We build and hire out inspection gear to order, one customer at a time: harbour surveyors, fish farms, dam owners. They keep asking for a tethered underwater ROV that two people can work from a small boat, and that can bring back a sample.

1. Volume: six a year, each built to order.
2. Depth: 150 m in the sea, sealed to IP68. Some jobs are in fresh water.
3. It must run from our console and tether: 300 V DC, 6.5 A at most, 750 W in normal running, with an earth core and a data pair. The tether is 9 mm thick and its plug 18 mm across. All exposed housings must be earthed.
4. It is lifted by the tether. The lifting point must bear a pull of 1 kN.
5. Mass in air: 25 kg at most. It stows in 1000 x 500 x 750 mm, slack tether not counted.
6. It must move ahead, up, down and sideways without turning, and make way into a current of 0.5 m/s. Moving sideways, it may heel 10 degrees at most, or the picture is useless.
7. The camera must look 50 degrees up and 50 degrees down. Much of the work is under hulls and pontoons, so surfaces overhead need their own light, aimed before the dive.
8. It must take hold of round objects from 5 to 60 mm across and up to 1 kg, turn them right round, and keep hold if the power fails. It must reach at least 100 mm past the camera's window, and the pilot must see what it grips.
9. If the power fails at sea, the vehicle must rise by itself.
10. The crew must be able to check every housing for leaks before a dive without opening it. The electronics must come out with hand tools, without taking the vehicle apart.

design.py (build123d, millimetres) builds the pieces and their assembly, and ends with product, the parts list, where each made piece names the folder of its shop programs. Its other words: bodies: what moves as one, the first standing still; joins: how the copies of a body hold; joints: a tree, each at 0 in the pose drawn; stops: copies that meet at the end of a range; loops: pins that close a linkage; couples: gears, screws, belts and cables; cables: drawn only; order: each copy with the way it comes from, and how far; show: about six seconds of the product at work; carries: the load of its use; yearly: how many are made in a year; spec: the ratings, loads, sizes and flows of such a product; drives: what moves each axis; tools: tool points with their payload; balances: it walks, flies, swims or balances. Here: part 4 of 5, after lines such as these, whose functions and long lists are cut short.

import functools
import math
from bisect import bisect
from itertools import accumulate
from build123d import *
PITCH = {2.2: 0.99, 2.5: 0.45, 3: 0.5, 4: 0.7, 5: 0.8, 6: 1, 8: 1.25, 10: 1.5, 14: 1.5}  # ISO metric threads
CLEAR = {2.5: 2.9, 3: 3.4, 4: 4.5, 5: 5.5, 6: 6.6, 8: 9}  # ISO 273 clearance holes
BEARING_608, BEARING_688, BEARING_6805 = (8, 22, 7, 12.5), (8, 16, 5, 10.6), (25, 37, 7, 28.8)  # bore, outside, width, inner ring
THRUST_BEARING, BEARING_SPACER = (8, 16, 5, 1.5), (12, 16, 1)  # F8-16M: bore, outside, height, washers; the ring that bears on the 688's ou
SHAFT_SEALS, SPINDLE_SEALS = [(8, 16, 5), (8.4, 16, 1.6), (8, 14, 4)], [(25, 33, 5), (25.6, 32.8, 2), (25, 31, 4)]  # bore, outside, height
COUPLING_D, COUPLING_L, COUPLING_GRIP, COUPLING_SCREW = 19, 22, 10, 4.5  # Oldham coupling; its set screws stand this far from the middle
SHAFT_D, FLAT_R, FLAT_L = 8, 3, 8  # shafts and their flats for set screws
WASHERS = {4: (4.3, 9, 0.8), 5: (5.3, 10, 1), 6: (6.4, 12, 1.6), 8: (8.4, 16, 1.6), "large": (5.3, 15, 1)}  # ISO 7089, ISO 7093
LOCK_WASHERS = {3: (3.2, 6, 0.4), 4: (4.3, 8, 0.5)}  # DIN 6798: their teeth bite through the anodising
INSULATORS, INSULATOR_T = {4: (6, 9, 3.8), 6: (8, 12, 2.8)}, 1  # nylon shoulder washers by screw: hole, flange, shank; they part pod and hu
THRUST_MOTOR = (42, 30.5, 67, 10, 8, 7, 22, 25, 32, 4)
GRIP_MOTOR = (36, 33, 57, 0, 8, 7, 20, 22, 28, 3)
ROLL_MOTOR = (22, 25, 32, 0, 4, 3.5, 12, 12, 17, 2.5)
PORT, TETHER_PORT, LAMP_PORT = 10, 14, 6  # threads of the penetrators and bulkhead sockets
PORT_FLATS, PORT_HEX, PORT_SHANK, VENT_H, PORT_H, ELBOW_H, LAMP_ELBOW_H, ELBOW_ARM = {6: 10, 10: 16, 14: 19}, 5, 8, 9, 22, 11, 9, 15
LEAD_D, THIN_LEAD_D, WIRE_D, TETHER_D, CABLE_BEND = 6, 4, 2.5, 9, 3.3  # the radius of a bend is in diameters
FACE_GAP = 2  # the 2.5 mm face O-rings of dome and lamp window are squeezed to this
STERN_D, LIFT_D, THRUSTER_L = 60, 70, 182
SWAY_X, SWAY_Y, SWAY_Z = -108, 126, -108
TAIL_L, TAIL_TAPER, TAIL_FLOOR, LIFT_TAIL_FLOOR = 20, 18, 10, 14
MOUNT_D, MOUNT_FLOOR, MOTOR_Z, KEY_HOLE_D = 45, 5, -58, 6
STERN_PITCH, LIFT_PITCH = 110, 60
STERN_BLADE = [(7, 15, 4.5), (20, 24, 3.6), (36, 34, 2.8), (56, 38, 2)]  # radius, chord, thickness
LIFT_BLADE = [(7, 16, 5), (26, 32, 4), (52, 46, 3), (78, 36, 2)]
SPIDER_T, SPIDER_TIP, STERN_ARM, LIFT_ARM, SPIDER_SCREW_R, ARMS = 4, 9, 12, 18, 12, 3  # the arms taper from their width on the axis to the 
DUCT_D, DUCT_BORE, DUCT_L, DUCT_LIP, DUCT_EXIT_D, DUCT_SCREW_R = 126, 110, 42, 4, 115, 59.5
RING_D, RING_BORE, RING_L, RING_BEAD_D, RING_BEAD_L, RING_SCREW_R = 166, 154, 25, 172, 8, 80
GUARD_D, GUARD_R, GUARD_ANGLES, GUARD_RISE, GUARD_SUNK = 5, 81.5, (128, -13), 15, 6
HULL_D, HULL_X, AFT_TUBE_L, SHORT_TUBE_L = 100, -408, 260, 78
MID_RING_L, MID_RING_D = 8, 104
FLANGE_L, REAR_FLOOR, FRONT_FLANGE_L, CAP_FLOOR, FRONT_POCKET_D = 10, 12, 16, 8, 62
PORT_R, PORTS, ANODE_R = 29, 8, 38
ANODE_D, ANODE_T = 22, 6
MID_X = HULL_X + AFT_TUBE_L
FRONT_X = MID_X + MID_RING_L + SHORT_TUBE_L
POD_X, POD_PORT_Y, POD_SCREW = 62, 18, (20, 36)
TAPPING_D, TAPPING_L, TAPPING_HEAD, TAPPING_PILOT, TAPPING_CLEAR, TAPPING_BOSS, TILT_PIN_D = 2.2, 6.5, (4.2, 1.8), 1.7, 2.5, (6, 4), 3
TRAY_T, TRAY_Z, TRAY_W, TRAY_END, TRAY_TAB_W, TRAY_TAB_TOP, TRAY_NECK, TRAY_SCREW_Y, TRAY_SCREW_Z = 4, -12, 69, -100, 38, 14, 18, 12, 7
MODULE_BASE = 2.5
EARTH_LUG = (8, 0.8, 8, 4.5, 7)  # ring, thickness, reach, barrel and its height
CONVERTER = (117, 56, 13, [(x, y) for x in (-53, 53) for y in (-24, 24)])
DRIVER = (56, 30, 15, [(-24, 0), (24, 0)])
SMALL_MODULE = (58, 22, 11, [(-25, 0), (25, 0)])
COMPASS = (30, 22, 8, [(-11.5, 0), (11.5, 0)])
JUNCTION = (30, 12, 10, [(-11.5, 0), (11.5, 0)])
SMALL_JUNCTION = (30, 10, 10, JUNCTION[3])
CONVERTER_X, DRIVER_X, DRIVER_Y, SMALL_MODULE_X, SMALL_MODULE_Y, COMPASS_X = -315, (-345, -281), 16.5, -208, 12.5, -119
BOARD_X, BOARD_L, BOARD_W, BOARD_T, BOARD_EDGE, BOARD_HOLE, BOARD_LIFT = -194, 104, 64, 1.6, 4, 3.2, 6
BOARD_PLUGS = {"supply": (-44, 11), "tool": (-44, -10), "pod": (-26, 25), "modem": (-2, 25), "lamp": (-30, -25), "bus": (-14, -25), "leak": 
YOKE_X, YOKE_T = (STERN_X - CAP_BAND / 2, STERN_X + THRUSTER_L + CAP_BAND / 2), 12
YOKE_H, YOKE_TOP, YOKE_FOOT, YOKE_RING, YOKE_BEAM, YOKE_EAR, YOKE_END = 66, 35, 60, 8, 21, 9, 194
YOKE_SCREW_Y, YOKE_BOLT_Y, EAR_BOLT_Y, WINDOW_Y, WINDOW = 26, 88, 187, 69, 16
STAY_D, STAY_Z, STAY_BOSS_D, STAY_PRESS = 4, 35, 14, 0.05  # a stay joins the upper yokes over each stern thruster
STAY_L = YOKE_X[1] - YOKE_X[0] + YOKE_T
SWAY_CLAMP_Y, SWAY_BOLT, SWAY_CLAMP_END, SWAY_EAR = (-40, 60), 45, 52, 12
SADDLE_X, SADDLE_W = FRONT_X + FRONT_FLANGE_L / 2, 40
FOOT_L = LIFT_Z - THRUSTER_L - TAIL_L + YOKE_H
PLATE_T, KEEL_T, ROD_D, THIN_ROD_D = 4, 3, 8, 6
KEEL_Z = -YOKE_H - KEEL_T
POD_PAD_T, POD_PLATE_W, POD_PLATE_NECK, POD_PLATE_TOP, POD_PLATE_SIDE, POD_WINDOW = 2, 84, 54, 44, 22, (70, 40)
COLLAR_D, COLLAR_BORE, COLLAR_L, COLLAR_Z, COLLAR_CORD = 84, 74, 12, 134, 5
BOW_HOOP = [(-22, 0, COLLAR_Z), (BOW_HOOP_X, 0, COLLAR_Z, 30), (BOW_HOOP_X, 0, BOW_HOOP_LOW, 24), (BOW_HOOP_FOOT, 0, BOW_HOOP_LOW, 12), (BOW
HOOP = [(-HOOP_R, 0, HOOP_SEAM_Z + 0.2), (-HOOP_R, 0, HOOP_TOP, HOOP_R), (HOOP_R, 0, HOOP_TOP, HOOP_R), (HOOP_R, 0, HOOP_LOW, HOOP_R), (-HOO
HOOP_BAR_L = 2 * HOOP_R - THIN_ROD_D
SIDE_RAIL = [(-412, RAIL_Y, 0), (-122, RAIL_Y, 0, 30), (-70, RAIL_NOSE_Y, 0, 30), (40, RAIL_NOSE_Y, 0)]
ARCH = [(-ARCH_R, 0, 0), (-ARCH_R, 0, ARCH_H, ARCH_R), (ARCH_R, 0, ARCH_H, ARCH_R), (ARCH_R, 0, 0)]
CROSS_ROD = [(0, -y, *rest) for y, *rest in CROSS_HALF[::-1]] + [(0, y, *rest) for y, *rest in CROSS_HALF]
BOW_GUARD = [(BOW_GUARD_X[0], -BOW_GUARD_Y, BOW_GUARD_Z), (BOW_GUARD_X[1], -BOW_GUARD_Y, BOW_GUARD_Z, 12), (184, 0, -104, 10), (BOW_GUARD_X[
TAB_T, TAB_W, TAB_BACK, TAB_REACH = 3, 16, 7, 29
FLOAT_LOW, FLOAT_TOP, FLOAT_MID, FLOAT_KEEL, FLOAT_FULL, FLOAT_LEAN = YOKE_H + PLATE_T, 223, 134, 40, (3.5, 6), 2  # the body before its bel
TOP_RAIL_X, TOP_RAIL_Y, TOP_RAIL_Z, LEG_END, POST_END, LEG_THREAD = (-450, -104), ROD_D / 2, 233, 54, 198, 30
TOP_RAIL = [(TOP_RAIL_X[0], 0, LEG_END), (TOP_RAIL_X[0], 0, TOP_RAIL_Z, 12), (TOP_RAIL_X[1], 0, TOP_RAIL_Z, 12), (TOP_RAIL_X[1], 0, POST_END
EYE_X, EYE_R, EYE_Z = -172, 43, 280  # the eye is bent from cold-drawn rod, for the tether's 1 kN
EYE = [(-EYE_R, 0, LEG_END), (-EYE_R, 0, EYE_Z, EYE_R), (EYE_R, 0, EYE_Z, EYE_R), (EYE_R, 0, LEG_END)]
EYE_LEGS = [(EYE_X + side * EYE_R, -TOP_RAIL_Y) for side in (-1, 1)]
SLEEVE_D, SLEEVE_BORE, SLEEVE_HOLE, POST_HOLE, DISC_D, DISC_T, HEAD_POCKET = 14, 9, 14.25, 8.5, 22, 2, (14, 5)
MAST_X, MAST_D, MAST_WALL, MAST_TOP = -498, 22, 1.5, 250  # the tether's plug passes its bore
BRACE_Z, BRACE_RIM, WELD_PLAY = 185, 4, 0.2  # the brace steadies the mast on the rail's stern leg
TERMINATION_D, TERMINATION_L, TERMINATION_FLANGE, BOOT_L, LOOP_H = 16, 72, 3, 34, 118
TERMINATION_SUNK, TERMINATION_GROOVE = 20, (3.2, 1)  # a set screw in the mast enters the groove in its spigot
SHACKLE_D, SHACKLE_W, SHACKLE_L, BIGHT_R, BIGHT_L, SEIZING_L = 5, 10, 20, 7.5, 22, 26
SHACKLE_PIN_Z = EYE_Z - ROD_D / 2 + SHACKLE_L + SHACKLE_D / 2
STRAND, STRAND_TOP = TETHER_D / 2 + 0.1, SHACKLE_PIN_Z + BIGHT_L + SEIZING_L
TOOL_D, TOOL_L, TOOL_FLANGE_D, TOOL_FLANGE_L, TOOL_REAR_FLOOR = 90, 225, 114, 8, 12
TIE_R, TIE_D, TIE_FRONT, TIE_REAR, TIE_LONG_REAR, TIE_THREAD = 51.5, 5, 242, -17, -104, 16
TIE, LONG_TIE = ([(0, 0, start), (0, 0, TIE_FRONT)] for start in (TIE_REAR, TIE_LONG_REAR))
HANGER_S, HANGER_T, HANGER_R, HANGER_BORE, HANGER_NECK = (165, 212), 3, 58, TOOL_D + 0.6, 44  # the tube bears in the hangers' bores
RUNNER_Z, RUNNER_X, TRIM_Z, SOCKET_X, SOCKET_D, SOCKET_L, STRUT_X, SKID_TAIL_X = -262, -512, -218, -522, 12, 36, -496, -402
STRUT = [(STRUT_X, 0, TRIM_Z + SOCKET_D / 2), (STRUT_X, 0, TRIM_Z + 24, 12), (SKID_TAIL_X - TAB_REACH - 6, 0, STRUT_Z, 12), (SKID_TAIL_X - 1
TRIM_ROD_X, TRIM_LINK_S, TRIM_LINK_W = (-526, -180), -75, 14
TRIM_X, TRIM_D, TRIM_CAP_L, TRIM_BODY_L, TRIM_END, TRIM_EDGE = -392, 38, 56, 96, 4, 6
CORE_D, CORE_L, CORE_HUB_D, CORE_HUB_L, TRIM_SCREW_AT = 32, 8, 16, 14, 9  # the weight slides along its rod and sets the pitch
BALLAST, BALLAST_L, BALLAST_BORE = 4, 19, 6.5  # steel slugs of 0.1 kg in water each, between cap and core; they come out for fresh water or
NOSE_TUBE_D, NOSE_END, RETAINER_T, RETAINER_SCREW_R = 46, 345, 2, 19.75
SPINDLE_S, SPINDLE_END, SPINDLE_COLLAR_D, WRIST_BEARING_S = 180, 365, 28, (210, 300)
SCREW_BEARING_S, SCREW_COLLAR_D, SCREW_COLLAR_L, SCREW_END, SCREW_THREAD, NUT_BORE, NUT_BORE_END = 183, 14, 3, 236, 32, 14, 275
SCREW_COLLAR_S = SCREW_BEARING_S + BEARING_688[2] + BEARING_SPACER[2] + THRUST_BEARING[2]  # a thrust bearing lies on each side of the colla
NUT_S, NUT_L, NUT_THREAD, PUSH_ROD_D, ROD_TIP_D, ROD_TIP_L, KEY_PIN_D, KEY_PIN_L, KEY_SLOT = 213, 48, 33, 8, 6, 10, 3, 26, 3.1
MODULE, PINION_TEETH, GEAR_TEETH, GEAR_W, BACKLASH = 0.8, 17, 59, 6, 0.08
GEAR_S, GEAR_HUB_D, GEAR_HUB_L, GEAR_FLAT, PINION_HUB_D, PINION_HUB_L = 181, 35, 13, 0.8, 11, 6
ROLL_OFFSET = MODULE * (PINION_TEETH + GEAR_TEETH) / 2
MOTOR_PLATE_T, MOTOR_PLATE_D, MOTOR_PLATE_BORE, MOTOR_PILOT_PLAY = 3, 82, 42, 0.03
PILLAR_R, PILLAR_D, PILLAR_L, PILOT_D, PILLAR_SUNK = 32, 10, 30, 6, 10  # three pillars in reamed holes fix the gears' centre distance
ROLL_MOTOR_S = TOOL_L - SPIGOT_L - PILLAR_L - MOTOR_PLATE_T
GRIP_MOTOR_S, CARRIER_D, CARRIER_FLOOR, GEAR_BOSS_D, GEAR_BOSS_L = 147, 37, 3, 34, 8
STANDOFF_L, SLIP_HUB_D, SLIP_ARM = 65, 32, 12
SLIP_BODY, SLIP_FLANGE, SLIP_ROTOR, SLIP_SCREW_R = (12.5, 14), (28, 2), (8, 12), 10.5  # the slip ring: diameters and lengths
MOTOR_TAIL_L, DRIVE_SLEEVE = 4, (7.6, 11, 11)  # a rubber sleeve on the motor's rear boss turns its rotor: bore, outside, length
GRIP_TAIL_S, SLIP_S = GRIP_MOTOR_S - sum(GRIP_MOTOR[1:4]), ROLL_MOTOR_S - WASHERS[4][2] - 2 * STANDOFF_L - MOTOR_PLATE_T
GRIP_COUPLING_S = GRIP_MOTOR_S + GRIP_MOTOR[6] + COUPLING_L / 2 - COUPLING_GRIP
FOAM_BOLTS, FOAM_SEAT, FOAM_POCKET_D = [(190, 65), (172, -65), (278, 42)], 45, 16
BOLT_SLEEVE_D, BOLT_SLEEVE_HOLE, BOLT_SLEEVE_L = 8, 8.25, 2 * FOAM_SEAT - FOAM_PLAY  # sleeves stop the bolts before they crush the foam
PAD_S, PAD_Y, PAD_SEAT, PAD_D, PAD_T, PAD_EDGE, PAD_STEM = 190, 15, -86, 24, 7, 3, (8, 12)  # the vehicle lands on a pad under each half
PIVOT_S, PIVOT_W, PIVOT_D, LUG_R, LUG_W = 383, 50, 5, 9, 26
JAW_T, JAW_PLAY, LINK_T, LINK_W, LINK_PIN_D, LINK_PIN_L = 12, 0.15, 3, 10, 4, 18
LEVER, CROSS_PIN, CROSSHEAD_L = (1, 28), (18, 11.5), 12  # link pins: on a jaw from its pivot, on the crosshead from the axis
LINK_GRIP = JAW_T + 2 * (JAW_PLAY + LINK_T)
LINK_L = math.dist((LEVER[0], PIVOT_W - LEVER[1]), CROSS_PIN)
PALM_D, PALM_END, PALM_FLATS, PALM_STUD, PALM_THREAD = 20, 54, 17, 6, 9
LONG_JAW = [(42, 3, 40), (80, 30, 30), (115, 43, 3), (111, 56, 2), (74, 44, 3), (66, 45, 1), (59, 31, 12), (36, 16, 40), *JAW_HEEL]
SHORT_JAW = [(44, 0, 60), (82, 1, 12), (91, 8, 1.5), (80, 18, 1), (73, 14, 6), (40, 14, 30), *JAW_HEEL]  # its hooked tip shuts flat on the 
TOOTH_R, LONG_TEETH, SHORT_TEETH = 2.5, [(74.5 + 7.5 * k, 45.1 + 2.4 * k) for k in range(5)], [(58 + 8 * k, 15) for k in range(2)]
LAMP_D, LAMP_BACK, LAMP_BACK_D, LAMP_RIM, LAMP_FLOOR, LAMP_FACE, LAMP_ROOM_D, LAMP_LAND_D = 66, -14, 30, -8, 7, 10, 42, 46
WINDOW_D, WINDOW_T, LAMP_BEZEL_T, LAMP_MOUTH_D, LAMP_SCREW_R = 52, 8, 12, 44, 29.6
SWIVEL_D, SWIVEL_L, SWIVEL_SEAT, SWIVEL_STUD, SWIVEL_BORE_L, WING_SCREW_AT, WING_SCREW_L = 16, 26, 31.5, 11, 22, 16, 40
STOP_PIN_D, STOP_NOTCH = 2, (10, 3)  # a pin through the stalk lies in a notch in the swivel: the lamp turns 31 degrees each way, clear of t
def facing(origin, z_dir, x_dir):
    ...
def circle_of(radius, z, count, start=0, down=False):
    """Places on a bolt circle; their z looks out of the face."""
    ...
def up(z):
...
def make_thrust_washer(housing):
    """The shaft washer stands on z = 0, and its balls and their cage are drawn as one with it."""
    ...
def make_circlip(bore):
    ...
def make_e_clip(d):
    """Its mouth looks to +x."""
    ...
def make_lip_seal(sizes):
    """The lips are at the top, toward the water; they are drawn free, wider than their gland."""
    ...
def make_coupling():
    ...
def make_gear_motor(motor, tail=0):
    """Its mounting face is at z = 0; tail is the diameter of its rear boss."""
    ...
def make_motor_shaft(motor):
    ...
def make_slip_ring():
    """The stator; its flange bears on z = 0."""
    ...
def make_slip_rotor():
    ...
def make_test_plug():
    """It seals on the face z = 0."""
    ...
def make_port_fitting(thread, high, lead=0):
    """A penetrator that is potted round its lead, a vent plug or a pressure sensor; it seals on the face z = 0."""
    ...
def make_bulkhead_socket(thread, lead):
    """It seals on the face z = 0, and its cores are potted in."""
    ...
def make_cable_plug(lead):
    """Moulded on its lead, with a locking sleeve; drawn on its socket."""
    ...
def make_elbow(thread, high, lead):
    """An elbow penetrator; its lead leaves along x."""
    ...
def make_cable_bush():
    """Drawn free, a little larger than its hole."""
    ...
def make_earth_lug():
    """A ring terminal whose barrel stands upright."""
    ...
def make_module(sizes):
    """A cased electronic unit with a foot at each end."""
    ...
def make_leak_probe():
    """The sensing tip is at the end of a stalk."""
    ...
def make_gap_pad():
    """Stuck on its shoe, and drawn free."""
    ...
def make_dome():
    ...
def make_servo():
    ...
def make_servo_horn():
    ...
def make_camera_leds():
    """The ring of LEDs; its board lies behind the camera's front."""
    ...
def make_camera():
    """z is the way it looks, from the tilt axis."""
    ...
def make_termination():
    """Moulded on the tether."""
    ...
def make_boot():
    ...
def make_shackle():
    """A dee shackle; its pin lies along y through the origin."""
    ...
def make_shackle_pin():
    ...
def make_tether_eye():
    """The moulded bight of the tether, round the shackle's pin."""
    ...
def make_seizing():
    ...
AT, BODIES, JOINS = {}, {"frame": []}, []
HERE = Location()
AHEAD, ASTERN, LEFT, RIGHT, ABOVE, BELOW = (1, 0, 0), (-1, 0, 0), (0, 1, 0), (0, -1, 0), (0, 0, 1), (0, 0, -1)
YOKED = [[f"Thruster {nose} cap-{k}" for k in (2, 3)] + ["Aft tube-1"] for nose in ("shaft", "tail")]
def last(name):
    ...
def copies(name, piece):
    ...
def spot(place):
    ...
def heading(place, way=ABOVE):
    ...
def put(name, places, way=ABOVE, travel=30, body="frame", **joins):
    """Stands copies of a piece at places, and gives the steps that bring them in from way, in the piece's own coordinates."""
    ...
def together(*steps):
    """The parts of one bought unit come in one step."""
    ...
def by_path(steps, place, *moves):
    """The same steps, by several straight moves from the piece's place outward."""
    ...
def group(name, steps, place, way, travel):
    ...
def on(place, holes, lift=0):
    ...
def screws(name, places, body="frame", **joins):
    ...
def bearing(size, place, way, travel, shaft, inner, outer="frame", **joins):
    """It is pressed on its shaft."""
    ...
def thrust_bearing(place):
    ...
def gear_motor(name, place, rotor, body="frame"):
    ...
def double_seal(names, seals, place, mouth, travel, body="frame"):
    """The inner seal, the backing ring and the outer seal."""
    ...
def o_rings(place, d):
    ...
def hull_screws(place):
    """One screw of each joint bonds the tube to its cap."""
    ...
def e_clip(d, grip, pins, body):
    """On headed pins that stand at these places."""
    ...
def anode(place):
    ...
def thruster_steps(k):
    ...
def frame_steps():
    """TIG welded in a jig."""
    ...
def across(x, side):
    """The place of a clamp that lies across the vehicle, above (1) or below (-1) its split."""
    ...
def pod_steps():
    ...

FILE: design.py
def hull_steps():
    """Everything electric is on the rear cap and its tray, and draws out aft with them."""
    rear, mid, front, washer = aft(HULL_X), forward(MID_X), forward(FRONT_X), LOCK_WASHERS[4][2]
    steps = put("Rear cap", [rear]) + o_rings(rear, HULL_D) + put("Depth sensor", on(rear, SENSOR_PORT)) + put("Test plug", on(rear, REAR_TEST_HOLE))
    steps += put("Tether socket", on(rear, REAR_PORTS[:1])) + put("Bulkhead socket", on(rear, REAR_PORTS[1:]))
    steps += put("Lock washer", on(rear, EARTH_HOLE)) + put("Earth lug", on(rear, EARTH_HOLE, washer)) + screws("Cap screw M4x6", on(rear, EARTH_HOLE, washer + EARTH_LUG[1]))
    steps += put("Tray", [HERE], AHEAD) + put("Lock washer", on(rear, TRAY_HOLES, TRAY_T)) + put("Cap screw M4x10", on(rear, TRAY_HOLES, TRAY_T + washer))
    for shoe in SHOES:
        steps += put("Heat shoe", [shoe]) + put("Gap pad", [shoe], LEFT, glue=[last("Heat shoe")])
    steps += screws("Cap screw M3x10", SHOE_SCREWS)
    for name, (sizes, places) in MODULES.items():
        steps += put(name, places) + screws("Button screw M3x6", [place * Pos(x, y, MODULE_BASE) for place in places for x, y in sizes[3]])
    steps += put("Standoff M3x6", POST_HOLES) + put("Controller board", [Pos(BOARD_X, 0, TRAY_Z + TRAY_T + BOARD_LIFT)]) + screws("Button screw M3x6", on(HERE, POST_HOLES, BOARD_LIFT + BOARD_T))
    steps += put("Aft tube", [forward(HULL_X)], travel=320) + hull_screws(rear)
    steps += group("mid ring", put("Mid ring", [mid]) + o_rings(mid, HULL_D) + o_rings(mid * down(MID_RING_L), HULL_D), mid, ABOVE, 80) + hull_screws(mid)
    steps += put("Short tube", [mid * up(MID_RING_L)], travel=50) + hull_screws(mid * down(MID_RING_L))
    steps += group("front cap", put("Front cap", [front]) + o_rings(front, HULL_D) + anode(front * FRONT_ANODE[0]), front, ABOVE, 30)
    return steps + hull_screws(front)


def top_steps():
    eye, legs, pin = Pos(EYE_X, -TOP_RAIL_Y), [*EYE_LEGS, (TOP_RAIL_X[0], TOP_RAIL_Y)], Pos(EYE_X, -TOP_RAIL_Y, SHACKLE_PIN_Z)
    brace = facing((MAST_X, 0, BRACE_Z), ABOVE, (TOP_RAIL_X[0] - MAST_X, TOP_RAIL_Y, 0))
    steps = put("Spine", [up(YOKE_H)]) + put("Mast", [Pos(MAST_X, 0, FLOAT_LOW)], weld=["Spine-1"]) + put("Cable bush", [Pos(MAST_X, 0, YOKE_H)], BELOW, press=["Spine-1"])
    steps += put("Upper yoke", [across(YOKE_X[0], 1)], RIGHT, clamp=YOKED[0])
    steps += put("Stay", on(across(YOKE_X[0], 1), STAY_HOLES, -YOKE_T), press=["Upper yoke-1", "Upper yoke-2"]) + put("Upper yoke", [across(YOKE_X[1], 1)], clamp=YOKED[1])
    steps += screws("Button screw M6x16", [Pos(x, y, FLOAT_LOW) for x, y in YOKE_HOLES])
    steps += put("Float", [HERE]) + put("Sleeve", [Pos(x, y, FLOAT_LOW) for x, y in EYE_LEGS], travel=160, glue=["Float-1"])
    steps += group("lifting rail", put("Lifting eye", [eye]) + put("Disc", [Pos(x, y, FLOAT_TOP) for x, y in EYE_LEGS], BELOW, 180, weld=["Lifting eye-1"])
                   + put("Top rail", [Pos(0, TOP_RAIL_Y)], LEFT, weld=["Lifting eye-1"]) + put("Brace", [brace], BELOW, 140, weld=["Top rail-1"]) + put("Nut M8", [Pos(*legs[2], FLOAT_LOW)], BELOW), HERE, ABOVE, 200)
    steps += put("Washer M8", [Pos(x, y) * down(YOKE_H) for x, y in legs]) + put("Locknut M8", [Pos(x, y) * down(YOKE_H - WASHERS[8][2]) for x, y in legs])
    steps += put("Termination", [Pos(MAST_X, 0, MAST_TOP)]) + put("Boot", [Pos(MAST_X, 0, MAST_TOP + TERMINATION_L)], glue=["Termination-1"])
    steps += screws("Set screw M3x4", on(Pos(MAST_X, 0, FLOAT_LOW), MAST_HOLE, 4 - MAST_WALL - 0.05 - TERMINATION_GROOVE[1]))
    steps += by_path(put("Shackle", [pin], body="shackle"), HERE, (0, 0, -SHACKLE_L - SHACKLE_D - 3), (0, -30, 0))
    steps += group("tether eye", put("Tether eye", [pin], body="shackle") + put("Seizing", [pin * up(BIGHT_L)], body="shackle", glue=["Tether eye-1"]), HERE, ABOVE, 30)
    return steps + put("Shackle pin", [pin * Rot(90, 0, 0)], body="shackle")


def spindle_steps():
    steps = put("Spindle", [TOOL], body="wrist") + put("Lead nut", [TOOL], BELOW, 80, "grip") + put("Push rod", [TOOL], ABOVE, 130, "grip")
    steps += put("Dowel 3x26", on(TOOL, KEY_PIN_HOLE, -(NUT_BORE + KEY_PIN_L) / 2), body="grip", press=["Lead nut-1", "Push rod-1"])
    steps += group("lead screw", put("Lead screw", [TOOL], body="lead screw") + thrust_bearing(TOOL * up(SCREW_COLLAR_S + SCREW_COLLAR_L)) + thrust_bearing(TOOL * down(SCREW_COLLAR_S))
                   + put("Shim ring", [TOOL * up(SCREW_BEARING_S + BEARING_688[2])], BELOW, 35, "wrist")
                   + bearing(688, TOOL * up(SCREW_BEARING_S), BELOW, 35, "Lead screw", "lead screw", "wrist"), TOOL, BELOW, 60)
    steps += put("Circlip 16", [TOOL * down(SCREW_BEARING_S)], body="wrist") + double_seal(("Rod seal", "Washer M8", "Outer rod seal"), SHAFT_SEALS, TOOL, SPINDLE_END, 70, "wrist")
    return steps + bearing(6805, TOOL * up(WRIST_BEARING_S[0]), BELOW, 60, "Spindle", "wrist") + bearing(6805, TOOL * up(WRIST_BEARING_S[1]), ABOVE, 125, "Spindle", "wrist")


def linkage_steps():
    steps, cheek = put("Crosshead", [GRIP * facing((0, 0, CROSS_PIN[0]), RIGHT, AHEAD)], body="grip"), JAW_T / 2 + JAW_PLAY
    for side, (jaw, name) in JAWS.items():
        along = (side * (CROSS_PIN[1] - PIVOT_W + LEVER[1]), 0, CROSS_PIN[0] - LEVER[0])
        link, links = GRIP * facing((side * (PIVOT_W - LEVER[1]), 0, LEVER[0]), LEFT, along), f"{name} link"
        dowel, pin = [f"Dowel 4x18-{len(AT.get('Dowel 4x18', [])) + 1}"], link * Pos(LINK_L, 0, LINK_GRIP / 2) * Rot(0, 0, 180)
        steps += group(links, put("Link", [link * up(cheek)], body=links, press=dowel) + put("Dowel 4x18", [link * up(-LINK_PIN_L / 2)], BELOW, body=links) + put("Link pin", [pin], body=links), link, ABOVE, 30)
        steps += put(jaw, [GRIP * facing((side * PIVOT_W, 0, 0), (0, -side, 0), ABOVE)], (0, 0, side), body=f"{name} jaw")
        steps += put("Link", [link * up(-cheek - LINK_T)], BELOW, body=links, press=dowel) + e_clip(LINK_PIN_D, LINK_GRIP, [pin], links)
    return steps


def wrist_steps():
    housing, roll, coupling = TOOL * up(TOOL_L), TOOL * Pos(-ROLL_OFFSET, 0), TOOL * up(GRIP_COUPLING_S)
    posts, set_screws = on(housing, PILLAR_HOLES), on(coupling, COUPLING_HOLES, FLAT_R + 6 - COUPLING_D / 2)
    steps = put("Wrist housing", [housing]) + o_rings(housing, TOOL_D) + group("spindle", spindle_steps(), TOOL, BELOW, 220)
    steps += put("Circlip 37", [TOOL * down(WRIST_BEARING_S[0])], travel=55)
    steps += double_seal(("Inner spindle seal", "Back-up ring", "Spindle seal"), SPINDLE_SEALS, TOOL, NOSE_END, 95)
    steps += put("Retainer", [TOOL * up(NOSE_END)], travel=80) + screws("Button screw M3x8", on(housing, RETAINER_HOLES, RETAINER_T))
    steps += put("Coupling", [coupling], BELOW, body="lead screw") + screws("Set screw M4x6", set_screws[1:], "lead screw")
    steps += put("Wrist gear", [TOOL], BELOW, 50, "wrist") + screws("Set screw M4x6", on(TOOL, GEAR_HOLE, 6 - GEAR_FLAT - (GEAR_HUB_D - BEARING_6805[0]) / 2), "wrist")
    steps += group("grip drive", put("Grip motor carrier", [TOOL], body="wrist") + gear_motor("Grip motor", TOOL * up(GRIP_MOTOR_S), "lead screw", "wrist")
                   + put("Button screw M3x8", on(TOOL, motor_holes(GRIP_MOTOR, GRIP_MOTOR_S + CARRIER_FLOOR)), travel=45, body="wrist"), TOOL, BELOW, 35)
    steps += screws("Button screw M3x6", on(TOOL, CARRIER_SCREWS), "wrist") + put("Set screw M4x6", set_screws[:1], body="lead screw") + put("Pillar", posts, press=["Wrist housing-1"])
    steps += group("roll drive", put("Roll motor plate", [TOOL * up(ROLL_MOTOR_S)]) + gear_motor("Roll motor", roll * up(ROLL_MOTOR_S), "pinion")
                   + screws("Cap screw M2.5x6", on(roll, motor_holes(ROLL_MOTOR, ROLL_MOTOR_S + MOTOR_PLATE_T))) + put("Wrist pinion", [roll], body="pinion")
                   + screws("Set screw M3x4", on(roll, PINION_HOLE), "pinion"), TOOL, BELOW, 145)
    feet, slip = on(HERE, posts, PILLAR_L + MOTOR_PLATE_T), TOOL * up(SLIP_S)
    steps += put("Washer M4", feet) + put("Standoff M4x65", [foot * up(WASHERS[4][2] + k * STANDOFF_L) for k in range(2) for foot in feet])
    steps += put("Drive sleeve", [TOOL * down(GRIP_TAIL_S)], body="wrist", press=["Grip motor-1", "Slip ring rotor-1"])
    steps += group("slip ring", put("Slip ring plate", [slip]) + together(put("Slip ring", [slip], BELOW), put("Slip ring rotor", [slip], BELOW, body="wrist"))
                   + screws("Cap screw M2.5x6", on(slip, SLIP_HOLES, SLIP_FLANGE[1])), TOOL, BELOW, 25)
    steps += screws("Cap screw M4x8", on(HERE, feet, ROLL_MOTOR_S - SLIP_S))
    steps += put("Gripper head", [GRIP], travel=70, body="wrist") + screws("Set screw M4x16", on(GRIP, HEAD_HOLES), "wrist") + group("linkage", linkage_steps(), GRIP, ABOVE, 50)
    steps += put("Pivot pin", on(GRIP, PIVOT_HOLES), travel=35, body="wrist") + e_clip(PIVOT_D, LUG_W, on(GRIP, PIVOT_HOLES), "wrist")
    return steps + by_path(put("Palm", [GRIP], body="grip"), GRIP, (0, 0, PALM_THREAD - 0.7), (0, 40, 0))


def lamp_steps():
    window = LAMP_FACE + FACE_GAP
    steps = put("Lamp body", [LAMP]) + put("Test plug", on(LAMP, LAMP_TEST_HOLE)) + put("Lamp penetrator", [LAMP * down(LAMP_BACK) * Rot(0, 0, 180)]) + put("Swivel", [SWIVEL], BELOW)
    steps += put("Lamp board", [LAMP * up(LAMP_FLOOR)]) + screws("Button screw M3x6", on(LAMP, LAMP_BOARD_HOLES, BOARD_T))
    steps += put("O-ring 46x2.5", [LAMP * up(window - FACE_GAP / 2)]) + put("Lamp window", [LAMP * up(window)]) + put("Lamp bezel", [LAMP])
    return steps + screws("Button screw M3x20", on(LAMP, LAMP_HOLES, LAMP_BEZEL_T))


def skid_steps():
    rear, trim, socket, hangers = TOOL * down(0), forward(TRIM_X, 0, TRIM_Z), forward(SOCKET_X, 0, TRIM_Z), ["Rear hanger-1", "Front hanger-1"]
    ties = on(TOOL, circle_of(TIE_R, 0, 3))
    steps = put("Rear hanger", [TOOL * up(HANGER_S[0])]) + put("Long tie rod", ties[:1], BELOW, 90, weld=hangers) + put("Tie rod", ties[1:], BELOW, 90, weld=hangers)
    steps += put("Front hanger", [TOOL * up(HANGER_S[1])], travel=40) + put("Lamp stalk", [HERE], AHEAD, weld=hangers[1:]) + put("Runner", [HERE], ASTERN, weld=hangers[:1])
    steps += put("Socket", [socket], AHEAD, weld=["Runner-1"]) + put("Strut", [HERE], weld=["Socket-1"])
    steps += put("Tab", [Pos(SKID_TAIL_X, 0, KEEL_Z - TAB_T) * Rot(0, 0, 180)], weld=["Strut-1"])
    steps += put("Tool tube", [TOOL], travel=260) + group("wrist", wrist_steps(), TOOL, ABOVE, 230) + put("Locknut M5", on(HERE, ties, TOOL_L + TOOL_FLANGE_L))
    cap = put("Tool rear cap", [rear]) + o_rings(rear, TOOL_D) + put("Penetrator", [rear * TOOL_REAR_HOLES[0]]) + put("Vent plug", [rear * TOOL_REAR_HOLES[1]])
    cap += anode(rear * TOOL_REAR_HOLES[2]) + put("Tool connector", [rear * TOOL_JUNCTION]) + put("Button screw M3x6", on(rear, TOOL_JUNCTION_HOLES, MODULE_BASE))
    steps += group("tool cap", cap, rear, ABOVE, 130) + put("Locknut M5", [tie * down(-TOOL_FLANGE_L) for tie in ties], travel=100)
    steps += put("Nut M5", [ties[0] * up(TRIM_LINK_S + TAB_T)], BELOW, 45) + put("Trim link", [TOOL * up(TRIM_LINK_S)], BELOW, 35) + put("Locknut M5", [ties[0] * down(TRIM_LINK_S)], travel=35)
    steps += group("trim weight", put("Trim core", [trim]) + put("Trim body", [trim], BELOW, 115)
                   + put("Ballast", [trim * up(CORE_S - k * BALLAST_L) for k in range(1, BALLAST + 1)], BELOW, 100) + put("Trim cap", [trim], BELOW), trim, LEFT, 50)
    steps += put("Trim rod", [forward(TRIM_ROD_X[0], 0, TRIM_Z)], BELOW, 360)
    steps += screws("Set screw M3x4", on(socket, SOCKET_HOLE, 4 - (SOCKET_D - THIN_ROD_D) / 2))
    steps += screws("Set screw M4x6", on(trim, CORE_HOLE, 6 - (CORE_HUB_D - THIN_ROD_D) / 2)) + screws("Set screw M4x16", on(trim, TRIM_CAP_HOLE))
    steps += put("Dowel 2x16", on(HERE, STOP_PIN_HOLE, -(THIN_ROD_D + SWIVEL_D) / 2), press=["Lamp stalk-1"]) + group("lamp", lamp_steps(), HERE, AHEAD, 30)
    steps += put("Wing screw", [SWIVEL * WING_SCREW_HOLE[0] * up(WING_SCREW_L - (SWIVEL_D - THIN_ROD_D) / 2) * Rot(0, 0, 90)], travel=12)
    for side, half in ((1, "Port tool float"), (-1, "Starboard tool float")):
        steps += put(half, [SKID], (0, side, 0), 80, clamp=hangers) + put("Landing pad", [SKID * Pos(PAD_S, side * PAD_Y) * down(PAD_SEAT)], glue=[last(half)])
    near, far = ([SKID * Pos(s, side * FOAM_SEAT, w) * Rot(-90 * side, 0, 0) for s, w in FOAM_BOLTS] for side in SIDES)
    steps += put("Bolt sleeve", on(HERE, near, -FOAM_SEAT - BOLT_SLEEVE_L / 2), travel=120)
    return steps + put("Large washer", near + far) + screws("Cap screw M5x100", on(HERE, near, WASHERS["large"][2])) + put("Locknut M5", on(HERE, far, WASHERS["large"][2]))


def sway_steps():
    saddles, straps = ([facing((SWAY_X, y - YOKE_T / 2, SWAY_Z), LEFT, (side, 0, 0)) for y in SWAY_CLAMP_Y] for side in SIDES)
    steps = put("Sway saddle", saddles, RIGHT, clamp=["Thruster tube-1"]) + screws("Button screw M5x16", [Pos(x, y, -YOKE_H) for x, y in SWAY_HOLES])
    steps += group("sway thruster", thruster_steps(2), HERE, BELOW, 70) + put("Sway strap", straps, LEFT, 40, clamp=["Thruster tube-1"])
    return steps + screws("Cap screw M5x25", [Pos(x, y) * down(SWAY_Z - SWAY_EAR) for x, y in SWAY_HOLES])

def vehicle_steps():
    ears, beams = ([Pos(x, side * y) for x in YOKE_X for side in SIDES] for y in (EAR_BOLT_Y, YOKE_BOLT_Y))
    steps = frame_steps() + put("Cable bush", [up(KEEL_Z)], BELOW, press=["Keel-1"]) + sway_steps()
    for x, held in zip(YOKE_X, YOKED):
        steps += put("Lower yoke", [across(x, -1)], RIGHT, 80, clamp=held)
    steps += screws("Button screw M6x16", [Pos(x, y) * down(KEEL_Z) for x, y in YOKE_HOLES]) + put("Hull saddle", [across(SADDLE_X, -1)], RIGHT)
    steps += put("Pod pad", [POD_PLATE * up(PLATE_T)]) + group("pod", pod_steps(), HERE, AHEAD, 40)
    pod_feet, saddle = on(aft(POD_X), POD_HOLES, POD_PAD_T + PLATE_T), Pos(SADDLE_X, 0) * down(KEEL_Z)
    steps += put("Insulator M4", pod_feet, travel=12) + screws("Cap screw M4x14", on(HERE, pod_feet, INSULATOR_T)) + group("hull", hull_steps(), HERE, (-1, 0, 4), 160)
    steps += put("Insulator M6", [saddle]) + put("Washer M6", [saddle * up(INSULATOR_T)]) + screws("Cap screw M6x30", [saddle * up(INSULATOR_T + WASHERS[6][2])])
    for k in (0, 1):
        steps += group(f"{THRUSTER_NAMES[k]} thruster", thruster_steps(k), HERE, ABOVE, 130)
    steps += group("float", top_steps(), HERE, (-1, 0, 3), 180)
    steps += put("Washer M5", on(HERE, ears, YOKE_EAR)) + screws("Cap screw M5x30", on(HERE, ears, YOKE_EAR + WASHERS[5][2])) + put("Locknut M5", [ear * down(-YOKE_EAR - TAB_T) for ear in ears])
    steps += screws("Cap screw M5x40", [beam * down(-YOKE_BEAM) for beam in beams])
    tail, skid_tail = THRUSTERS[3] * down(-THRUSTER_L), Pos(SKID_TAIL_X, 0) * down(KEEL_Z - TAB_T)
    steps += put("O-ring 70x5", [up(COLLAR_Z)]) + put("Foot", [tail], BELOW, 220) + group("lift thruster", thruster_steps(3), HERE, ABOVE, 330) + screws("Cap screw M4x40", on(tail, FOOT_HOLES, FOOT_L + KEEL_T))
    steps += put("Tether plug", on(aft(HULL_X), REAR_PORTS[:1]), travel=15) + put("Cable plug", on(aft(HULL_X), REAR_PORTS[1:]), travel=15)
    steps += group("skid", skid_steps(), HERE, (1, 0, -3), 100)
    steps += screws("Button screw M6x16", [Pos(x, y, -YOKE_H) for x, y in SKID_HOLES]) + put("Locknut M6", [Pos(x, y) * down(KEEL_Z - HANGER_T) for x, y in SKID_HOLES], travel=15)
    steps += put("Washer M5", [skid_tail]) + screws("Button screw M5x16", [skid_tail * up(WASHERS[5][2])])
    return steps + by_path(put("Locknut M5", [Pos(SKID_TAIL_X, 0, -YOKE_H)]), HERE, (0, 0, 9.3), (0, -60, 0))


ORDER = vehicle_steps()


if __name__ == "__main__":
    assembly = Compound(children=[
        *copies("Thruster tube", make_tube(STERN_D, THRUSTER_L)),  # Thruster tube
        *copies("Thruster shaft cap", make_shaft_cap(STERN_D)),  # Thruster shaft cap
        *copies("Thruster tail cap", make_tail_cap(STERN_D, TAIL_FLOOR)),  # Thruster tail cap
        *copies("Thruster spider", make_spider(DUCT_SCREW_R, STERN_ARM)),  # Thruster spider
        *copies("Lift tube", make_tube(LIFT_D, THRUSTER_L)),  # Lift tube
        *copies("Lift shaft cap", make_shaft_cap(LIFT_D)),  # Lift shaft cap
        *copies("Lift tail cap", make_tail_cap(LIFT_D, LIFT_TAIL_FLOOR)),  # Lift tail cap
        *copies("Lift spider", make_spider(RING_SCREW_R, LIFT_ARM)),  # Lift spider
        *copies("Thruster duct", make_duct()),  # Thruster duct
        *copies("Lift duct", make_ring_duct()),  # Lift duct
        *copies("Guard bar", make_rod(GUARD, GUARD_D)),  # Guard bar
        *copies("Motor mount", make_motor_mount()),  # Motor mount
        *copies("Propeller shaft", make_propeller_shaft()),  # Propeller shaft
        *copies("Right-hand propeller", make_propeller(STERN_BLADE, STERN_PITCH, DUCT_BORE)),  # Right-hand propeller
        *copies("Left-hand propeller", make_propeller(STERN_BLADE, STERN_PITCH, DUCT_BORE, -1)),  # Left-hand propeller
        *copies("Lift propeller", make_propeller(LIFT_BLADE, LIFT_PITCH, RING_BORE)),  # Lift propeller
        *copies("Aft tube", make_tube(HULL_D, AFT_TUBE_L)),  # Aft tube
        *copies("Short tube", make_tube(HULL_D, SHORT_TUBE_L)),  # Short tube
        *copies("Rear cap", make_rear_cap()),  # Rear cap
        *copies("Mid ring", make_mid_ring()),  # Mid ring
        *copies("Front cap", make_front_cap()),  # Front cap
        *copies("Tray", make_tray()),  # Tray
        *copies("Heat shoe", make_heat_shoe()),  # Heat shoe
        *copies("Controller board", make_controller_board()),  # Controller board
        *copies("Pod cap", make_pod_cap()),  # Pod cap
        *copies("Port ring", make_port_ring()),  # Port ring
        *copies("Bezel", make_bezel()),  # Bezel
        *copies("Camera bracket", make_camera_bracket()),  # Camera bracket
        *copies("Camera cradle", make_camera_cradle()),  # Camera cradle
        *copies("Keel", make_keel()),  # Keel
        *copies("Rib", make_rib()),  # Rib
        *copies("Pod plate", make_pod_plate(PLATE_T, YOKE_H, INSULATORS[4][0])),  # Pod plate
        *copies("Pod pad", make_pod_plate(POD_PAD_T, POD_PLATE_TOP, CLEAR[4])),  # Pod pad
        *copies("Bow hoop", make_rod(BOW_HOOP, THIN_ROD_D)),  # Bow hoop
        *copies("Collar", make_collar()),  # Collar
        *copies("Bow guard", make_rod(BOW_GUARD, THIN_ROD_D)),  # Bow guard
        *copies("Cross rod", make_rod(CROSS_ROD, ROD_D)),  # Cross rod
        *copies("Side hoop", make_rod(HOOP, THIN_ROD_D)),  # Side hoop
        *copies("Hoop bar", make_ring(THIN_ROD_D, HOOP_BAR_L)),  # Hoop bar
        *copies("Side rail", make_rod(SIDE_RAIL, ROD_D)),  # Side rail
        *copies("Arch", make_rod(ARCH, THIN_ROD_D)),  # Arch
        *copies("Tab", make_tab()),  # Tab
        *copies("Upper yoke", make_yoke(True)),  # Upper yoke
        *copies("Lower yoke", make_yoke(False)),  # Lower yoke
        *copies("Stay", make_ring(STAY_D, STAY_L)),  # Stay
        *copies("Sway saddle", make_sway_saddle()),  # Sway saddle
        *copies("Sway strap", make_sway_strap()),  # Sway strap
        *copies("Hull saddle", make_hull_saddle()),  # Hull saddle
        *copies("Foot", make_foot()),  # Foot
        *copies("Spine", make_spine()),  # Spine
        *copies("Mast", make_mast()),  # Mast
        *copies("Brace", make_brace()),  # Brace
        *copies("Float", make_float()),  # Float
        *copies("Sleeve", make_ring(SLEEVE_D, FLOAT_TOP - FLOAT_LOW, SLEEVE_BORE)),  # Sleeve
        *copies("Lifting eye", make_rod(EYE, ROD_D)),  # Lifting eye
        *copies("Disc", make_ring(DISC_D, DISC_T, ROD_D + 0.2)),  # Disc
        *copies("Top rail", make_rod(TOP_RAIL, ROD_D)),  # Top rail
        *copies("Rear hanger", make_hanger(0)),  # Rear hanger
        *copies("Front hanger", make_hanger(1)),  # Front hanger
        *copies("Tie rod", make_rod(TIE, TIE_D)),  # Tie rod
        *copies("Long tie rod", make_rod(LONG_TIE, TIE_D)),  # Long tie rod
        *copies("Lamp stalk", make_lamp_stalk()),  # Lamp stalk
        *copies("Runner", make_rod(RUNNER, THIN_ROD_D)),  # Runner
        *copies("Socket", make_socket()),  # Socket
        *copies("Strut", make_rod(STRUT, THIN_ROD_D)),  # Strut
        *copies("Trim rod", make_ring(THIN_ROD_D, TRIM_ROD_X[1] - TRIM_ROD_X[0])),  # Trim rod
        *copies("Trim link", make_trim_link()),  # Trim link
        *copies("Trim cap", make_trim_cap()),  # Trim cap
        *copies("Trim body", make_trim_body()),  # Trim body
        *copies("Trim core", make_trim_core()),  # Trim core
        *copies("Ballast", make_ballast()),  # Ballast
        *copies("Port tool float", make_tool_float(1)),  # Port tool float
        *copies("Starboard tool float", make_tool_float(-1)),  # Starboard tool float
        *copies("Landing pad", make_landing_pad()),  # Landing pad
        *copies("Bolt sleeve", make_ring(BOLT_SLEEVE_D, BOLT_SLEEVE_L, CLEAR[5])),  # Bolt sleeve
        *copies("Tool tube", make_tube(TOOL_D, TOOL_L, screwed=False)),  # Tool tube
        *copies("Tool rear cap", make_tool_rear_cap()),  # Tool rear cap
        *copies("Wrist housing", make_wrist_housing()),  # Wrist housing
        *copies("Back-up ring", make_washer(SPINDLE_SEALS[1])),  # Back-up ring
        *copies("Retainer", make_retainer()),  # Retainer
        *copies("Spindle", make_spindle()),  # Spindle
        *copies("Lead screw", make_lead_screw()),  # Lead screw
        *copies("Lead nut", make_lead_nut()),  # Lead nut
        *copies("Push rod", make_push_rod()),  # Push rod
        *copies("Wrist gear", make_wrist_gear()),  # Wrist gear
        *copies("Wrist pinion", make_gear(PINION_TEETH, PINION_HUB_D, -PINION_HUB_L, ROLL_MOTOR[4], PINION_HOLE, 3)),  # Wrist pinion
        *copies("Pillar", make_pillar()),  # Pillar
        *copies("Roll motor plate", make_roll_motor_plate()),  # Roll motor plate
        *copies("Grip motor carrier", make_carrier()),  # Grip motor carrier
        *copies("Slip ring plate", make_slip_ring_plate()),  # Slip ring plate
        *copies("Gripper head", make_gripper_head()),  # Gripper head
        *copies("Long jaw", make_jaw(LONG_JAW, LONG_TEETH)),  # Long jaw
        *copies("Short jaw", make_jaw(SHORT_JAW, SHORT_TEETH)),  # Short jaw
        *copies("Link", make_link()),  # Link
        *copies("Link pin", make_headed_pin(LINK_PIN_D, LINK_GRIP)),  # Link pin
        *copies("Pivot pin", make_headed_pin(PIVOT_D, LUG_W)),  # Pivot pin
        *copies("Crosshead", make_crosshead()),  # Crosshead
        *copies("Palm", make_palm()),  # Palm
        *copies("Lamp body", make_lamp_body()),  # Lamp body
        *copies("Lamp bezel", make_lamp_bezel()),  # Lamp bezel
        *copies("Lamp window", make_ring(WINDOW_D, WINDOW_T)),  # Lamp window
        *copies("Lamp board", make_lamp_board()),  # Lamp board
        *copies("Swivel", make_swivel()),  # Swivel
        *copies("Thruster motor", make_gear_motor(THRUST_MOTOR)),  # Thruster motor
        *copies("Thruster motor shaft", make_motor_shaft(THRUST_MOTOR)),  # Thruster motor shaft
        *copies("Grip motor", make_gear_motor(GRIP_MOTOR, SLIP_ROTOR[0])),  # Grip motor
        *copies("Grip motor shaft", make_motor_shaft(GRIP_MOTOR)),  # Grip motor shaft
        *copies("Roll motor", make_gear_motor(ROLL_MOTOR)),  # Roll motor
        *copies("Roll motor shaft", make_motor_shaft(ROLL_MOTOR)),  # Roll motor shaft
        *copies("Coupling", make_coupling()),  # Coupling
        *copies("Slip ring", make_slip_ring()),  # Slip ring
        *copies("Slip ring rotor", make_slip_rotor()),  # Slip ring rotor
        *copies("Drive sleeve", make_washer(DRIVE_SLEEVE)),  # Drive sleeve
        *copies("Servo", make_servo()),  # Servo
        *copies("Servo horn", make_servo_horn()),  # Servo horn
        *copies("Camera", make_camera()),  # Camera
        *copies("Camera LEDs", make_camera_leds()),  # Camera LEDs
        *copies("Dome", make_dome()),  # Dome
        *copies("Main converter", make_module(CONVERTER)),  # Main converter
        *copies("Thruster driver", make_module(DRIVER)),  # Thruster driver
        *copies("Auxiliary converter", make_module(SMALL_MODULE)),  # Auxiliary converter
        *copies("Tether modem", make_module(SMALL_MODULE)),  # Tether modem
        *copies("Compass", make_module(COMPASS)),  # Compass
        *copies("Leak probe", make_leak_probe()),  # Leak probe
        *copies("Gap pad", make_gap_pad()),  # Gap pad
        *copies("Pod connector", make_module(SMALL_JUNCTION)),  # Pod connector
        *copies("Tool connector", make_module(JUNCTION)),  # Tool connector
        *copies("Penetrator", make_port_fitting(PORT, PORT_H, LEAD_D)),  # Penetrator
        *copies("Bulkhead socket", make_bulkhead_socket(PORT, LEAD_D)),  # Bulkhead socket
        *copies("Cable plug", make_cable_plug(LEAD_D)),  # Cable plug
        *copies("Tether socket", make_bulkhead_socket(TETHER_PORT, TETHER_D)),  # Tether socket
        *copies("Tether plug", make_cable_plug(TETHER_D)),  # Tether plug
        *copies("Elbow penetrator", make_elbow(PORT, ELBOW_H, LEAD_D)),  # Elbow penetrator
        *copies("Lamp penetrator", make_elbow(LAMP_PORT, LAMP_ELBOW_H, THIN_LEAD_D)),  # Lamp penetrator
        *copies("Vent plug", make_port_fitting(PORT, VENT_H)),  # Vent plug
        *copies("Test plug", make_test_plug()),  # Test plug
        *copies("Depth sensor", make_port_fitting(PORT, VENT_H)),  # Depth sensor
        *copies("Cable bush", make_cable_bush()),  # Cable bush
        *copies("Earth lug", make_earth_lug()),  # Earth lug
        *copies("Lock washer", make_washer(LOCK_WASHERS[4])),  # Lock washer
        *copies("Lock washer M3", make_washer(LOCK_WASHERS[3])),  # Lock washer M3
        *copies("Insulator M4", make_insulator(4)),  # Insulator M4
        *copies("Insulator M6", make_insulator(6)),  # Insulator M6
        *copies("Anode", make_ring(ANODE_D, ANODE_T, CLEAR[5])),  # Anode
        *copies("Termination", make_termination()),  # Termination
        *copies("Boot", make_boot()),  # Boot
        *copies("Shackle", make_shackle()),  # Shackle
        *copies("Shackle pin", make_shackle_pin()),  # Shackle pin
        *copies("Tether eye", make_tether_eye()),  # Tether eye
        *copies("Seizing", make_seizing()),  # Seizing
        *copies("Bearing 608 inner ring", make_bearing_ring(BEARING_608, False)),  # Bearing 608 inner ring
        *copies("Bearing 608 outer ring", make_bearing_ring(BEARING_608, True)),  # Bearing 608 outer ring
        *copies("Bearing 688 inner ring", make_bearing_ring(BEARING_688, False)),  # Bearing 688 inner ring
        *copies("Bearing 688 outer ring", make_bearing_ring(BEARING_688, True)),  # Bearing 688 outer ring
        *copies("Bearing 6805 inner ring", make_bearing_ring(BEARING_6805, False)),  # Bearing 6805 inner ring
        *copies("Bearing 6805 outer ring", make_bearing_ring(BEARING_6805, True)),  # Bearing 6805 outer ring
        *copies("Thrust bearing shaft washer", make_thrust_washer(False)),  # Thrust bearing shaft washer
        *copies("Thrust bearing housing washer", make_thrust_washer(True)),  # Thrust bearing housing washer
        *copies("Shim ring", make_washer(BEARING_SPACER)),  # Shim ring
        *copies("Circlip 16", make_circlip(16)),  # Circlip 16
        *copies("Circlip 22", make_circlip(22)),  # Circlip 22
        *copies("Circlip 37", make_circlip(37)),  # Circlip 37
        *copies("Shaft seal", make_lip_seal(SHAFT_SEALS[0])),  # Shaft seal
        *copies("Inner shaft seal", make_lip_seal(SHAFT_SEALS[2])),  # Inner shaft seal
        *copies("Spindle seal", make_lip_seal(SPINDLE_SEALS[0])),  # Spindle seal
        *copies("Inner spindle seal", make_lip_seal(SPINDLE_SEALS[2])),  # Inner spindle seal
        *copies("Outer rod seal", make_lip_seal(SHAFT_SEALS[0])),  # Outer rod seal
        *copies("Rod seal", make_lip_seal(SHAFT_SEALS[2])),  # Rod seal
        *copies("O-ring 46x2.5", make_o_ring(46, 2.5)),  # O-ring 46x2.5
        *copies("O-ring 52x2.5", make_o_ring(52, 2.5)),  # O-ring 52x2.5
        *copies("O-ring 62x2.5", make_o_ring(62, 2.5)),  # O-ring 62x2.5
        *copies("O-ring 82x2.5", make_o_ring(82, 2.5)),  # O-ring 82x2.5
        *copies("O-ring 87x2.5", make_o_ring(87, 2.5)),  # O-ring 87x2.5
        *copies("O-ring 91x2.5", make_o_ring(91, 2.5)),  # O-ring 91x2.5
        *copies("O-ring 70x5", make_o_ring(70, 5)),  # O-ring 70x5
        *copies("Cap screw M2.5x6", make_cap_screw(2.5, 6)),  # Cap screw M2.5x6
        *copies("Cap screw M3x10", make_cap_screw(3, 10)),  # Cap screw M3x10
        *copies("Cap screw M4x6", make_cap_screw(4, 6)),  # Cap screw M4x6
        *copies("Cap screw M4x8", make_cap_screw(4, 8)),  # Cap screw M4x8
        *copies("Cap screw M4x10", make_cap_screw(4, 10)),  # Cap screw M4x10
        *copies("Cap screw M4x14", make_cap_screw(4, 14)),  # Cap screw M4x14
        *copies("Cap screw M4x40", make_cap_screw(4, 40)),  # Cap screw M4x40
        *copies("Cap screw M5x25", make_cap_screw(5, 25)),  # Cap screw M5x25
        *copies("Cap screw M5x30", make_cap_screw(5, 30)),  # Cap screw M5x30
        *copies("Cap screw M5x40", make_cap_screw(5, 40)),  # Cap screw M5x40
        *copies("Cap screw M5x100", make_cap_screw(5, 100)),  # Cap screw M5x100
        *copies("Cap screw M6x30", make_cap_screw(6, 30)),  # Cap screw M6x30
        *copies("Button screw M3x6", make_button_screw(3, 6)),  # Button screw M3x6
        *copies("Button screw M3x8", make_button_screw(3, 8)),  # Button screw M3x8
        *copies("Button screw M3x20", make_button_screw(3, 20)),  # Button screw M3x20
        *copies("Button screw M5x12", make_button_screw(5, 12)),  # Button screw M5x12
        *copies("Button screw M5x16", make_button_screw(5, 16)),  # Button screw M5x16
        *copies("Button screw M6x16", make_button_screw(6, 16)),  # Button screw M6x16
        *copies("Set screw M3x4", make_set_screw(3, 4)),  # Set screw M3x4
        *copies("Set screw M4x6", make_set_screw(4, 6)),  # Set screw M4x6
        *copies("Set screw M4x16", make_set_screw(4, 16)),  # Set screw M4x16
        *copies("Tapping screw 2.2x6.5", make_tapping_screw(TAPPING_L)),  # Tapping screw 2.2x6.5
        *copies("Tapping screw 2.2x9.5", make_tapping_screw(9.5)),  # Tapping screw 2.2x9.5
        *copies("Locknut M5", make_nut(5)),  # Locknut M5
        *copies("Locknut M6", make_nut(6)),  # Locknut M6
        *copies("Locknut M8", make_nut(8)),  # Locknut M8
        *copies("Nut M5", make_nut(5, locking=False)),  # Nut M5
        *copies("Nut M8", make_nut(8, locking=False)),  # Nut M8
        *copies("Washer M4", make_washer(WASHERS[4])),  # Washer M4
        *copies("Washer M5", make_washer(WASHERS[5])),  # Washer M5
        *copies("Washer M6", make_washer(WASHERS[6])),  # Washer M6
        *copies("Washer M8", make_washer(WASHERS[8])),  # Washer M8
        *copies("Large washer", make_washer(WASHERS["large"])),  # Large washer
        *copies("Dowel 2x16", make_dowel(STOP_PIN_D, SWIVEL_D)),  # Dowel 2x16
        *copies("Dowel 3x10", make_dowel(3, 10)),  # Dowel 3x10
        *copies("Dowel 3x16", make_dowel(3, 16)),  # Dowel 3x16
        *copies("Dowel 3x26", make_dowel(3, 26)),  # Dowel 3x26
        *copies("Dowel 4x18", make_dowel(4, 18)),  # Dowel 4x18
        *copies("E-clip 3.2", make_e_clip(4)),  # E-clip 3.2
        *copies("E-clip 4", make_e_clip(5)),  # E-clip 4
        *copies("Wing screw", make_wing_screw()),  # Wing screw
        *copies("Standoff M3x6", make_standoff(3, 6)),  # Standoff M3x6
        *copies("Standoff M4x65", make_standoff(4, STANDOFF_L)),  # Standoff M4x65
    ])


# ---------------------------------------------------------------- Product
ALUMINIUM, SHEET, STAINLESS, ACETAL = "aluminium 6061-T6", "aluminium 5052-H32", "stainless steel 316", "acetal (POM)"
BRIGHT, GREY, BLACK, POLISHED, YELLOW = "aluminium", "grey aluminium", "black aluminium", "stainless steel", "#f2dc30 plastic"
THRUST_UNIT = "planetary gear motor 42 mm, 48 V, 150 W, 4.3:1, 1600 rpm, 0.68 N m, with encoder"
GRIP_UNIT, ROLL_UNIT = "36 mm brushed motor with 19:1 planetary gearbox, 12 V 2 A, 300 rpm, 0.6 N m", "planetary gear motor 22 mm, 12 V, 45 rpm, 0.5 N m"
SLIP_UNIT, THRUST_BEARING_UNIT = "capsule slip ring 12.5 mm with flange, 2 way, 5 A", "thrust ball bearing F8-16M, 8 x 16 x 5, 3.9 kN"
SERVO_UNIT, CAMERA_UNIT, SHACKLE_UNIT = "micro hobby servo, metal gears, 5 V, 0.18 N m", "board camera with LED ring, 12 V 2 W", "dee shackle 5 mm, stainless, 1.6 kN working load"


def made(folder, material, finish, **more):
    return {"folder": folder, "material": material, "finish": finish, **more}


def bought(name, material, finish, grams=None, **more):
    return {"bought": name, "material": material, "finish": finish, **({"grams": grams} if grams else {}), **more}


def marine(name):
    return bought(name, STAINLESS, POLISHED)


def rotary_seal(sizes):
    return bought("rotary shaft seal {} x {} x {} for 20 bar, PTFE lip in an FKM body".format(*sizes), "rubber FKM", "black rubber")


def thread(male, d, place, length):
    return {"male": male, "d": d, "pitch": PITCH[d], "from": list(place.position), "to": list((place * up(-length)).position)}


def fitting(name, d, material, finish, *threads):
    return bought(name, material, finish, threads=[thread(True, d, HERE, PORT_SHANK), *threads])


def hinge(name, on_body, place, way=ABOVE, **more):
    return {"name": name, "type": "hinge", "on": on_body, "moves": name, "at": spot(place), "axis": heading(place, way), **more}


def copy_on(name, body):
    return next(copy for copy in BODIES[body] if copy.rsplit("-", 1)[0] == name)


def cable(d, finish, through, ends_on, lies_on="frame"):
    """through lists points and the cable's direction at each."""
    bodies = [lies_on] * (len(through) - 1) + [ends_on]
    return {"d": d, "finish": finish, "through": [[body, spot(Pos(point)), heading(HERE, way)] for body, (point, way) in zip(bodies, through)]}


def tether_loop():
    """The slack between the mast and the lifting eye is half an ellipse."""
    mast, eye, foot = Vector(MAST_X, 0), Vector(EYE_X + STRAND, -TOP_RAIL_Y), MAST_TOP + TERMINATION_L + BOOT_L
    half, turns = (eye - mast) / 2, [math.radians(angle) for angle in range(0, 181, 15)]
    arc = [(mast + half * (1 - math.cos(t)) + Vector(0, 0, foot + LOOP_H * math.sin(t)), half * math.sin(t) + Vector(0, 0, LOOP_H * math.cos(t))) for t in turns]
    return cable(TETHER_D, YELLOW, [(mast + Vector(0, 0, MAST_TOP), ABOVE), *arc, (eye + Vector(0, 0, STRAND_TOP), BELOW)], "shackle")


def lead(d, finish, *corners, ends_on="frame", lies_on="frame", bundle=0):
    """A cable through corner points, bent round each of them; a core bends as widely as the bundle that it lies in."""
    points = [Vector(corner.position if isinstance(corner, Location) else corner) for corner in corners]
    through = [(points[0], points[1] - points[0])]
    for before, corner, after in zip(points, points[1:], points[2:]):
        come, go = (corner - before).normalized(), (after - corner).normalized()
        reach = CABLE_BEND * max(d, bundle) * math.tan(math.radians(come.get_angle(go)) / 2)
        through += [(point, way) for point, way in ((corner - come * reach, come), (corner + go * reach, go)) if (point - through[-1][0]).length > 1]
    return cable(d, finish, [*through, (points[-1], points[-1] - points[-2])], ends_on, lies_on)


def wire(*corners, d=WIRE_D, colour="grey", **more):
    return lead(d, f"{colour} rubber", *corners, **more)


def through_elbow(place, high):
    """A lead's cores, from the elbow's mouth to its corner."""
    return place * Pos(ELBOW_ARM, 0, high), place * up(high)


def port(k, x):
    """A point in line with one of the rear cap's sockets."""
    hole = (aft(HULL_X) * REAR_PORTS[k]).position
    return x, hole.Y, hole.Z


def hull_lead(k, slot, *corners, finish="black rubber"):
    """Out of the rear cap, round, and forward through the yokes' windows."""
    y, z = math.copysign(WINDOW_Y + slot[0] * SLOT_PITCH / 2, port(k, 0)[1]), slot[1] * SLOT_PITCH / 2
    return lead(LEAD_D, finish, port(k, PORT_X), port(k, TURN_X), (TURN_X, y, port(k, 0)[2]), (TURN_X + 36, y, port(k, 0)[2]), (YOKE_X[0] - 22, y, z), (corners[0], y, z), *corners[1:])


def tail(k, out):
    """A point on a thruster's axis, beyond its tail cap."""
    return THRUSTERS[k] * up(-THRUSTER_L - TAIL_L - out)


def plug(name, high):
    """Down from a height into one of the controller board's sockets."""
    x, y = BOARD_PLUGS[name]
    return [(BOARD_X + x, y, high), (BOARD_X + x, y, DECK + BOARD_LIFT + BOARD_T)]


MOTOR_END = -(MOTOR_Z - sum(THRUST_MOTOR[1:4])) - THRUSTER_L - TAIL_L
PORT_X, TURN_X, SLOT_PITCH = HULL_X - FLANGE_L - PORT_HEX, -478, 7

DECK, DRIVER_TOP, UNDER, BESIDE = TRAY_Z + TRAY_T, TRAY_Z + TRAY_T + DRIVER[2], TRAY_Z - 6.5, TRAY_W / 2 + 5
SMALL_SIDE, DRIVER_END, CONVERTER_END = SMALL_MODULE_Y + SMALL_MODULE[1] / 2, DRIVER[3][1][0] - 4, CONVERTER_X + CONVERTER[3][-1][0] - 4
BARREL, FEEDS = aft(HULL_X) * EARTH_HOLE[0] * Pos(-EARTH_LUG[2], 0, LOCK_WASHERS[4][2] + EARTH_LUG[4] / 2), ((0, "red"), (3.5, "black"))
TOOL_PORT, POD_ELBOW, LAMP_ELBOW = TOOL * down(0) * TOOL_REAR_HOLES[0], aft(POD_X) * POD_PORTS[0], LAMP * down(LAMP_BACK) * Rot(0, 0, 180)
LAMP_PLUG_Z = LAMP_FLOOR + BOARD_T + 1.6
TOOL_BLOCK, POLES = TOOL * down(0) * TOOL_JUNCTION * up(JUNCTION[2]), ((-4, "red"), (0, "black"))

# Supply rails
#   300 V DC, 6.5 A (2.5 A in rated running): from the surface console, down the tether, to the main converter and its fuse.
#     The console's stop button and its insulation monitor open this rail and so cut every drive. The earth core has its own stud in the rear cap; serrated washers bond tray, tubes and caps.
#   48 V, 36 A: main converter to the four thruster drivers (3.1 A each, 8 A peak) and the auxiliary converter (2.4 A peak): 34.4 A with every drive at its peak.
#   12 V, 12.5 A: auxiliary converter to the controller board and its 10 A fuse, for both tool bridges (3.6 A peak each), the lamp switch (0.6 A), the camera and the modem: 8.6 A at most.
#   5 V, 1 A: the controller board's regulator, for the microcontroller, the tilt servo, compass, depth sensor and leak probe.
# Drives and sensors
#   Each thruster motor and its encoder: its own driver on the RS-485 bus, by a six-core lead from the rear cap.
#   Grip and roll motors: the board's two bridges, by the four-core tool lead. Neither has an encoder; the bridges limit the current, the grip's to 1000 N on the rod.
#   The grip motor rolls with the wrist and is fed through the slip ring; its screw locks itself, so a grip holds without current.
#   The sway thruster lies below the hull: the controller ramps it and holds it to a third of its thrust, or 8 degrees of heel.
#   The lift thruster stands ahead of the centre of weight: the controller caps it at a quarter of its thrust, or 12 degrees of pitch.
#   Tilt servo and camera: the board's pod plug, by the pod lead. Lamp: the board's switch, by the thin lead.
#   Compass and depth sensor: I2C. Leak probe: a digital input. Modem: serial port and video pair.
CABLES = [
    lead(TETHER_D, YELLOW, *[(EYE_X - STRAND, -TOP_RAIL_Y - aside, STRAND_TOP + rise) for aside, rise in ((10, 200), (10, 32), (0, 8), (0, 0))], ends_on="shackle"),
    tether_loop(),
    lead(TETHER_D, YELLOW, (MAST_X, 0, MAST_TOP), (MAST_X, 0, PORT_R), port(0, PORT_X)),
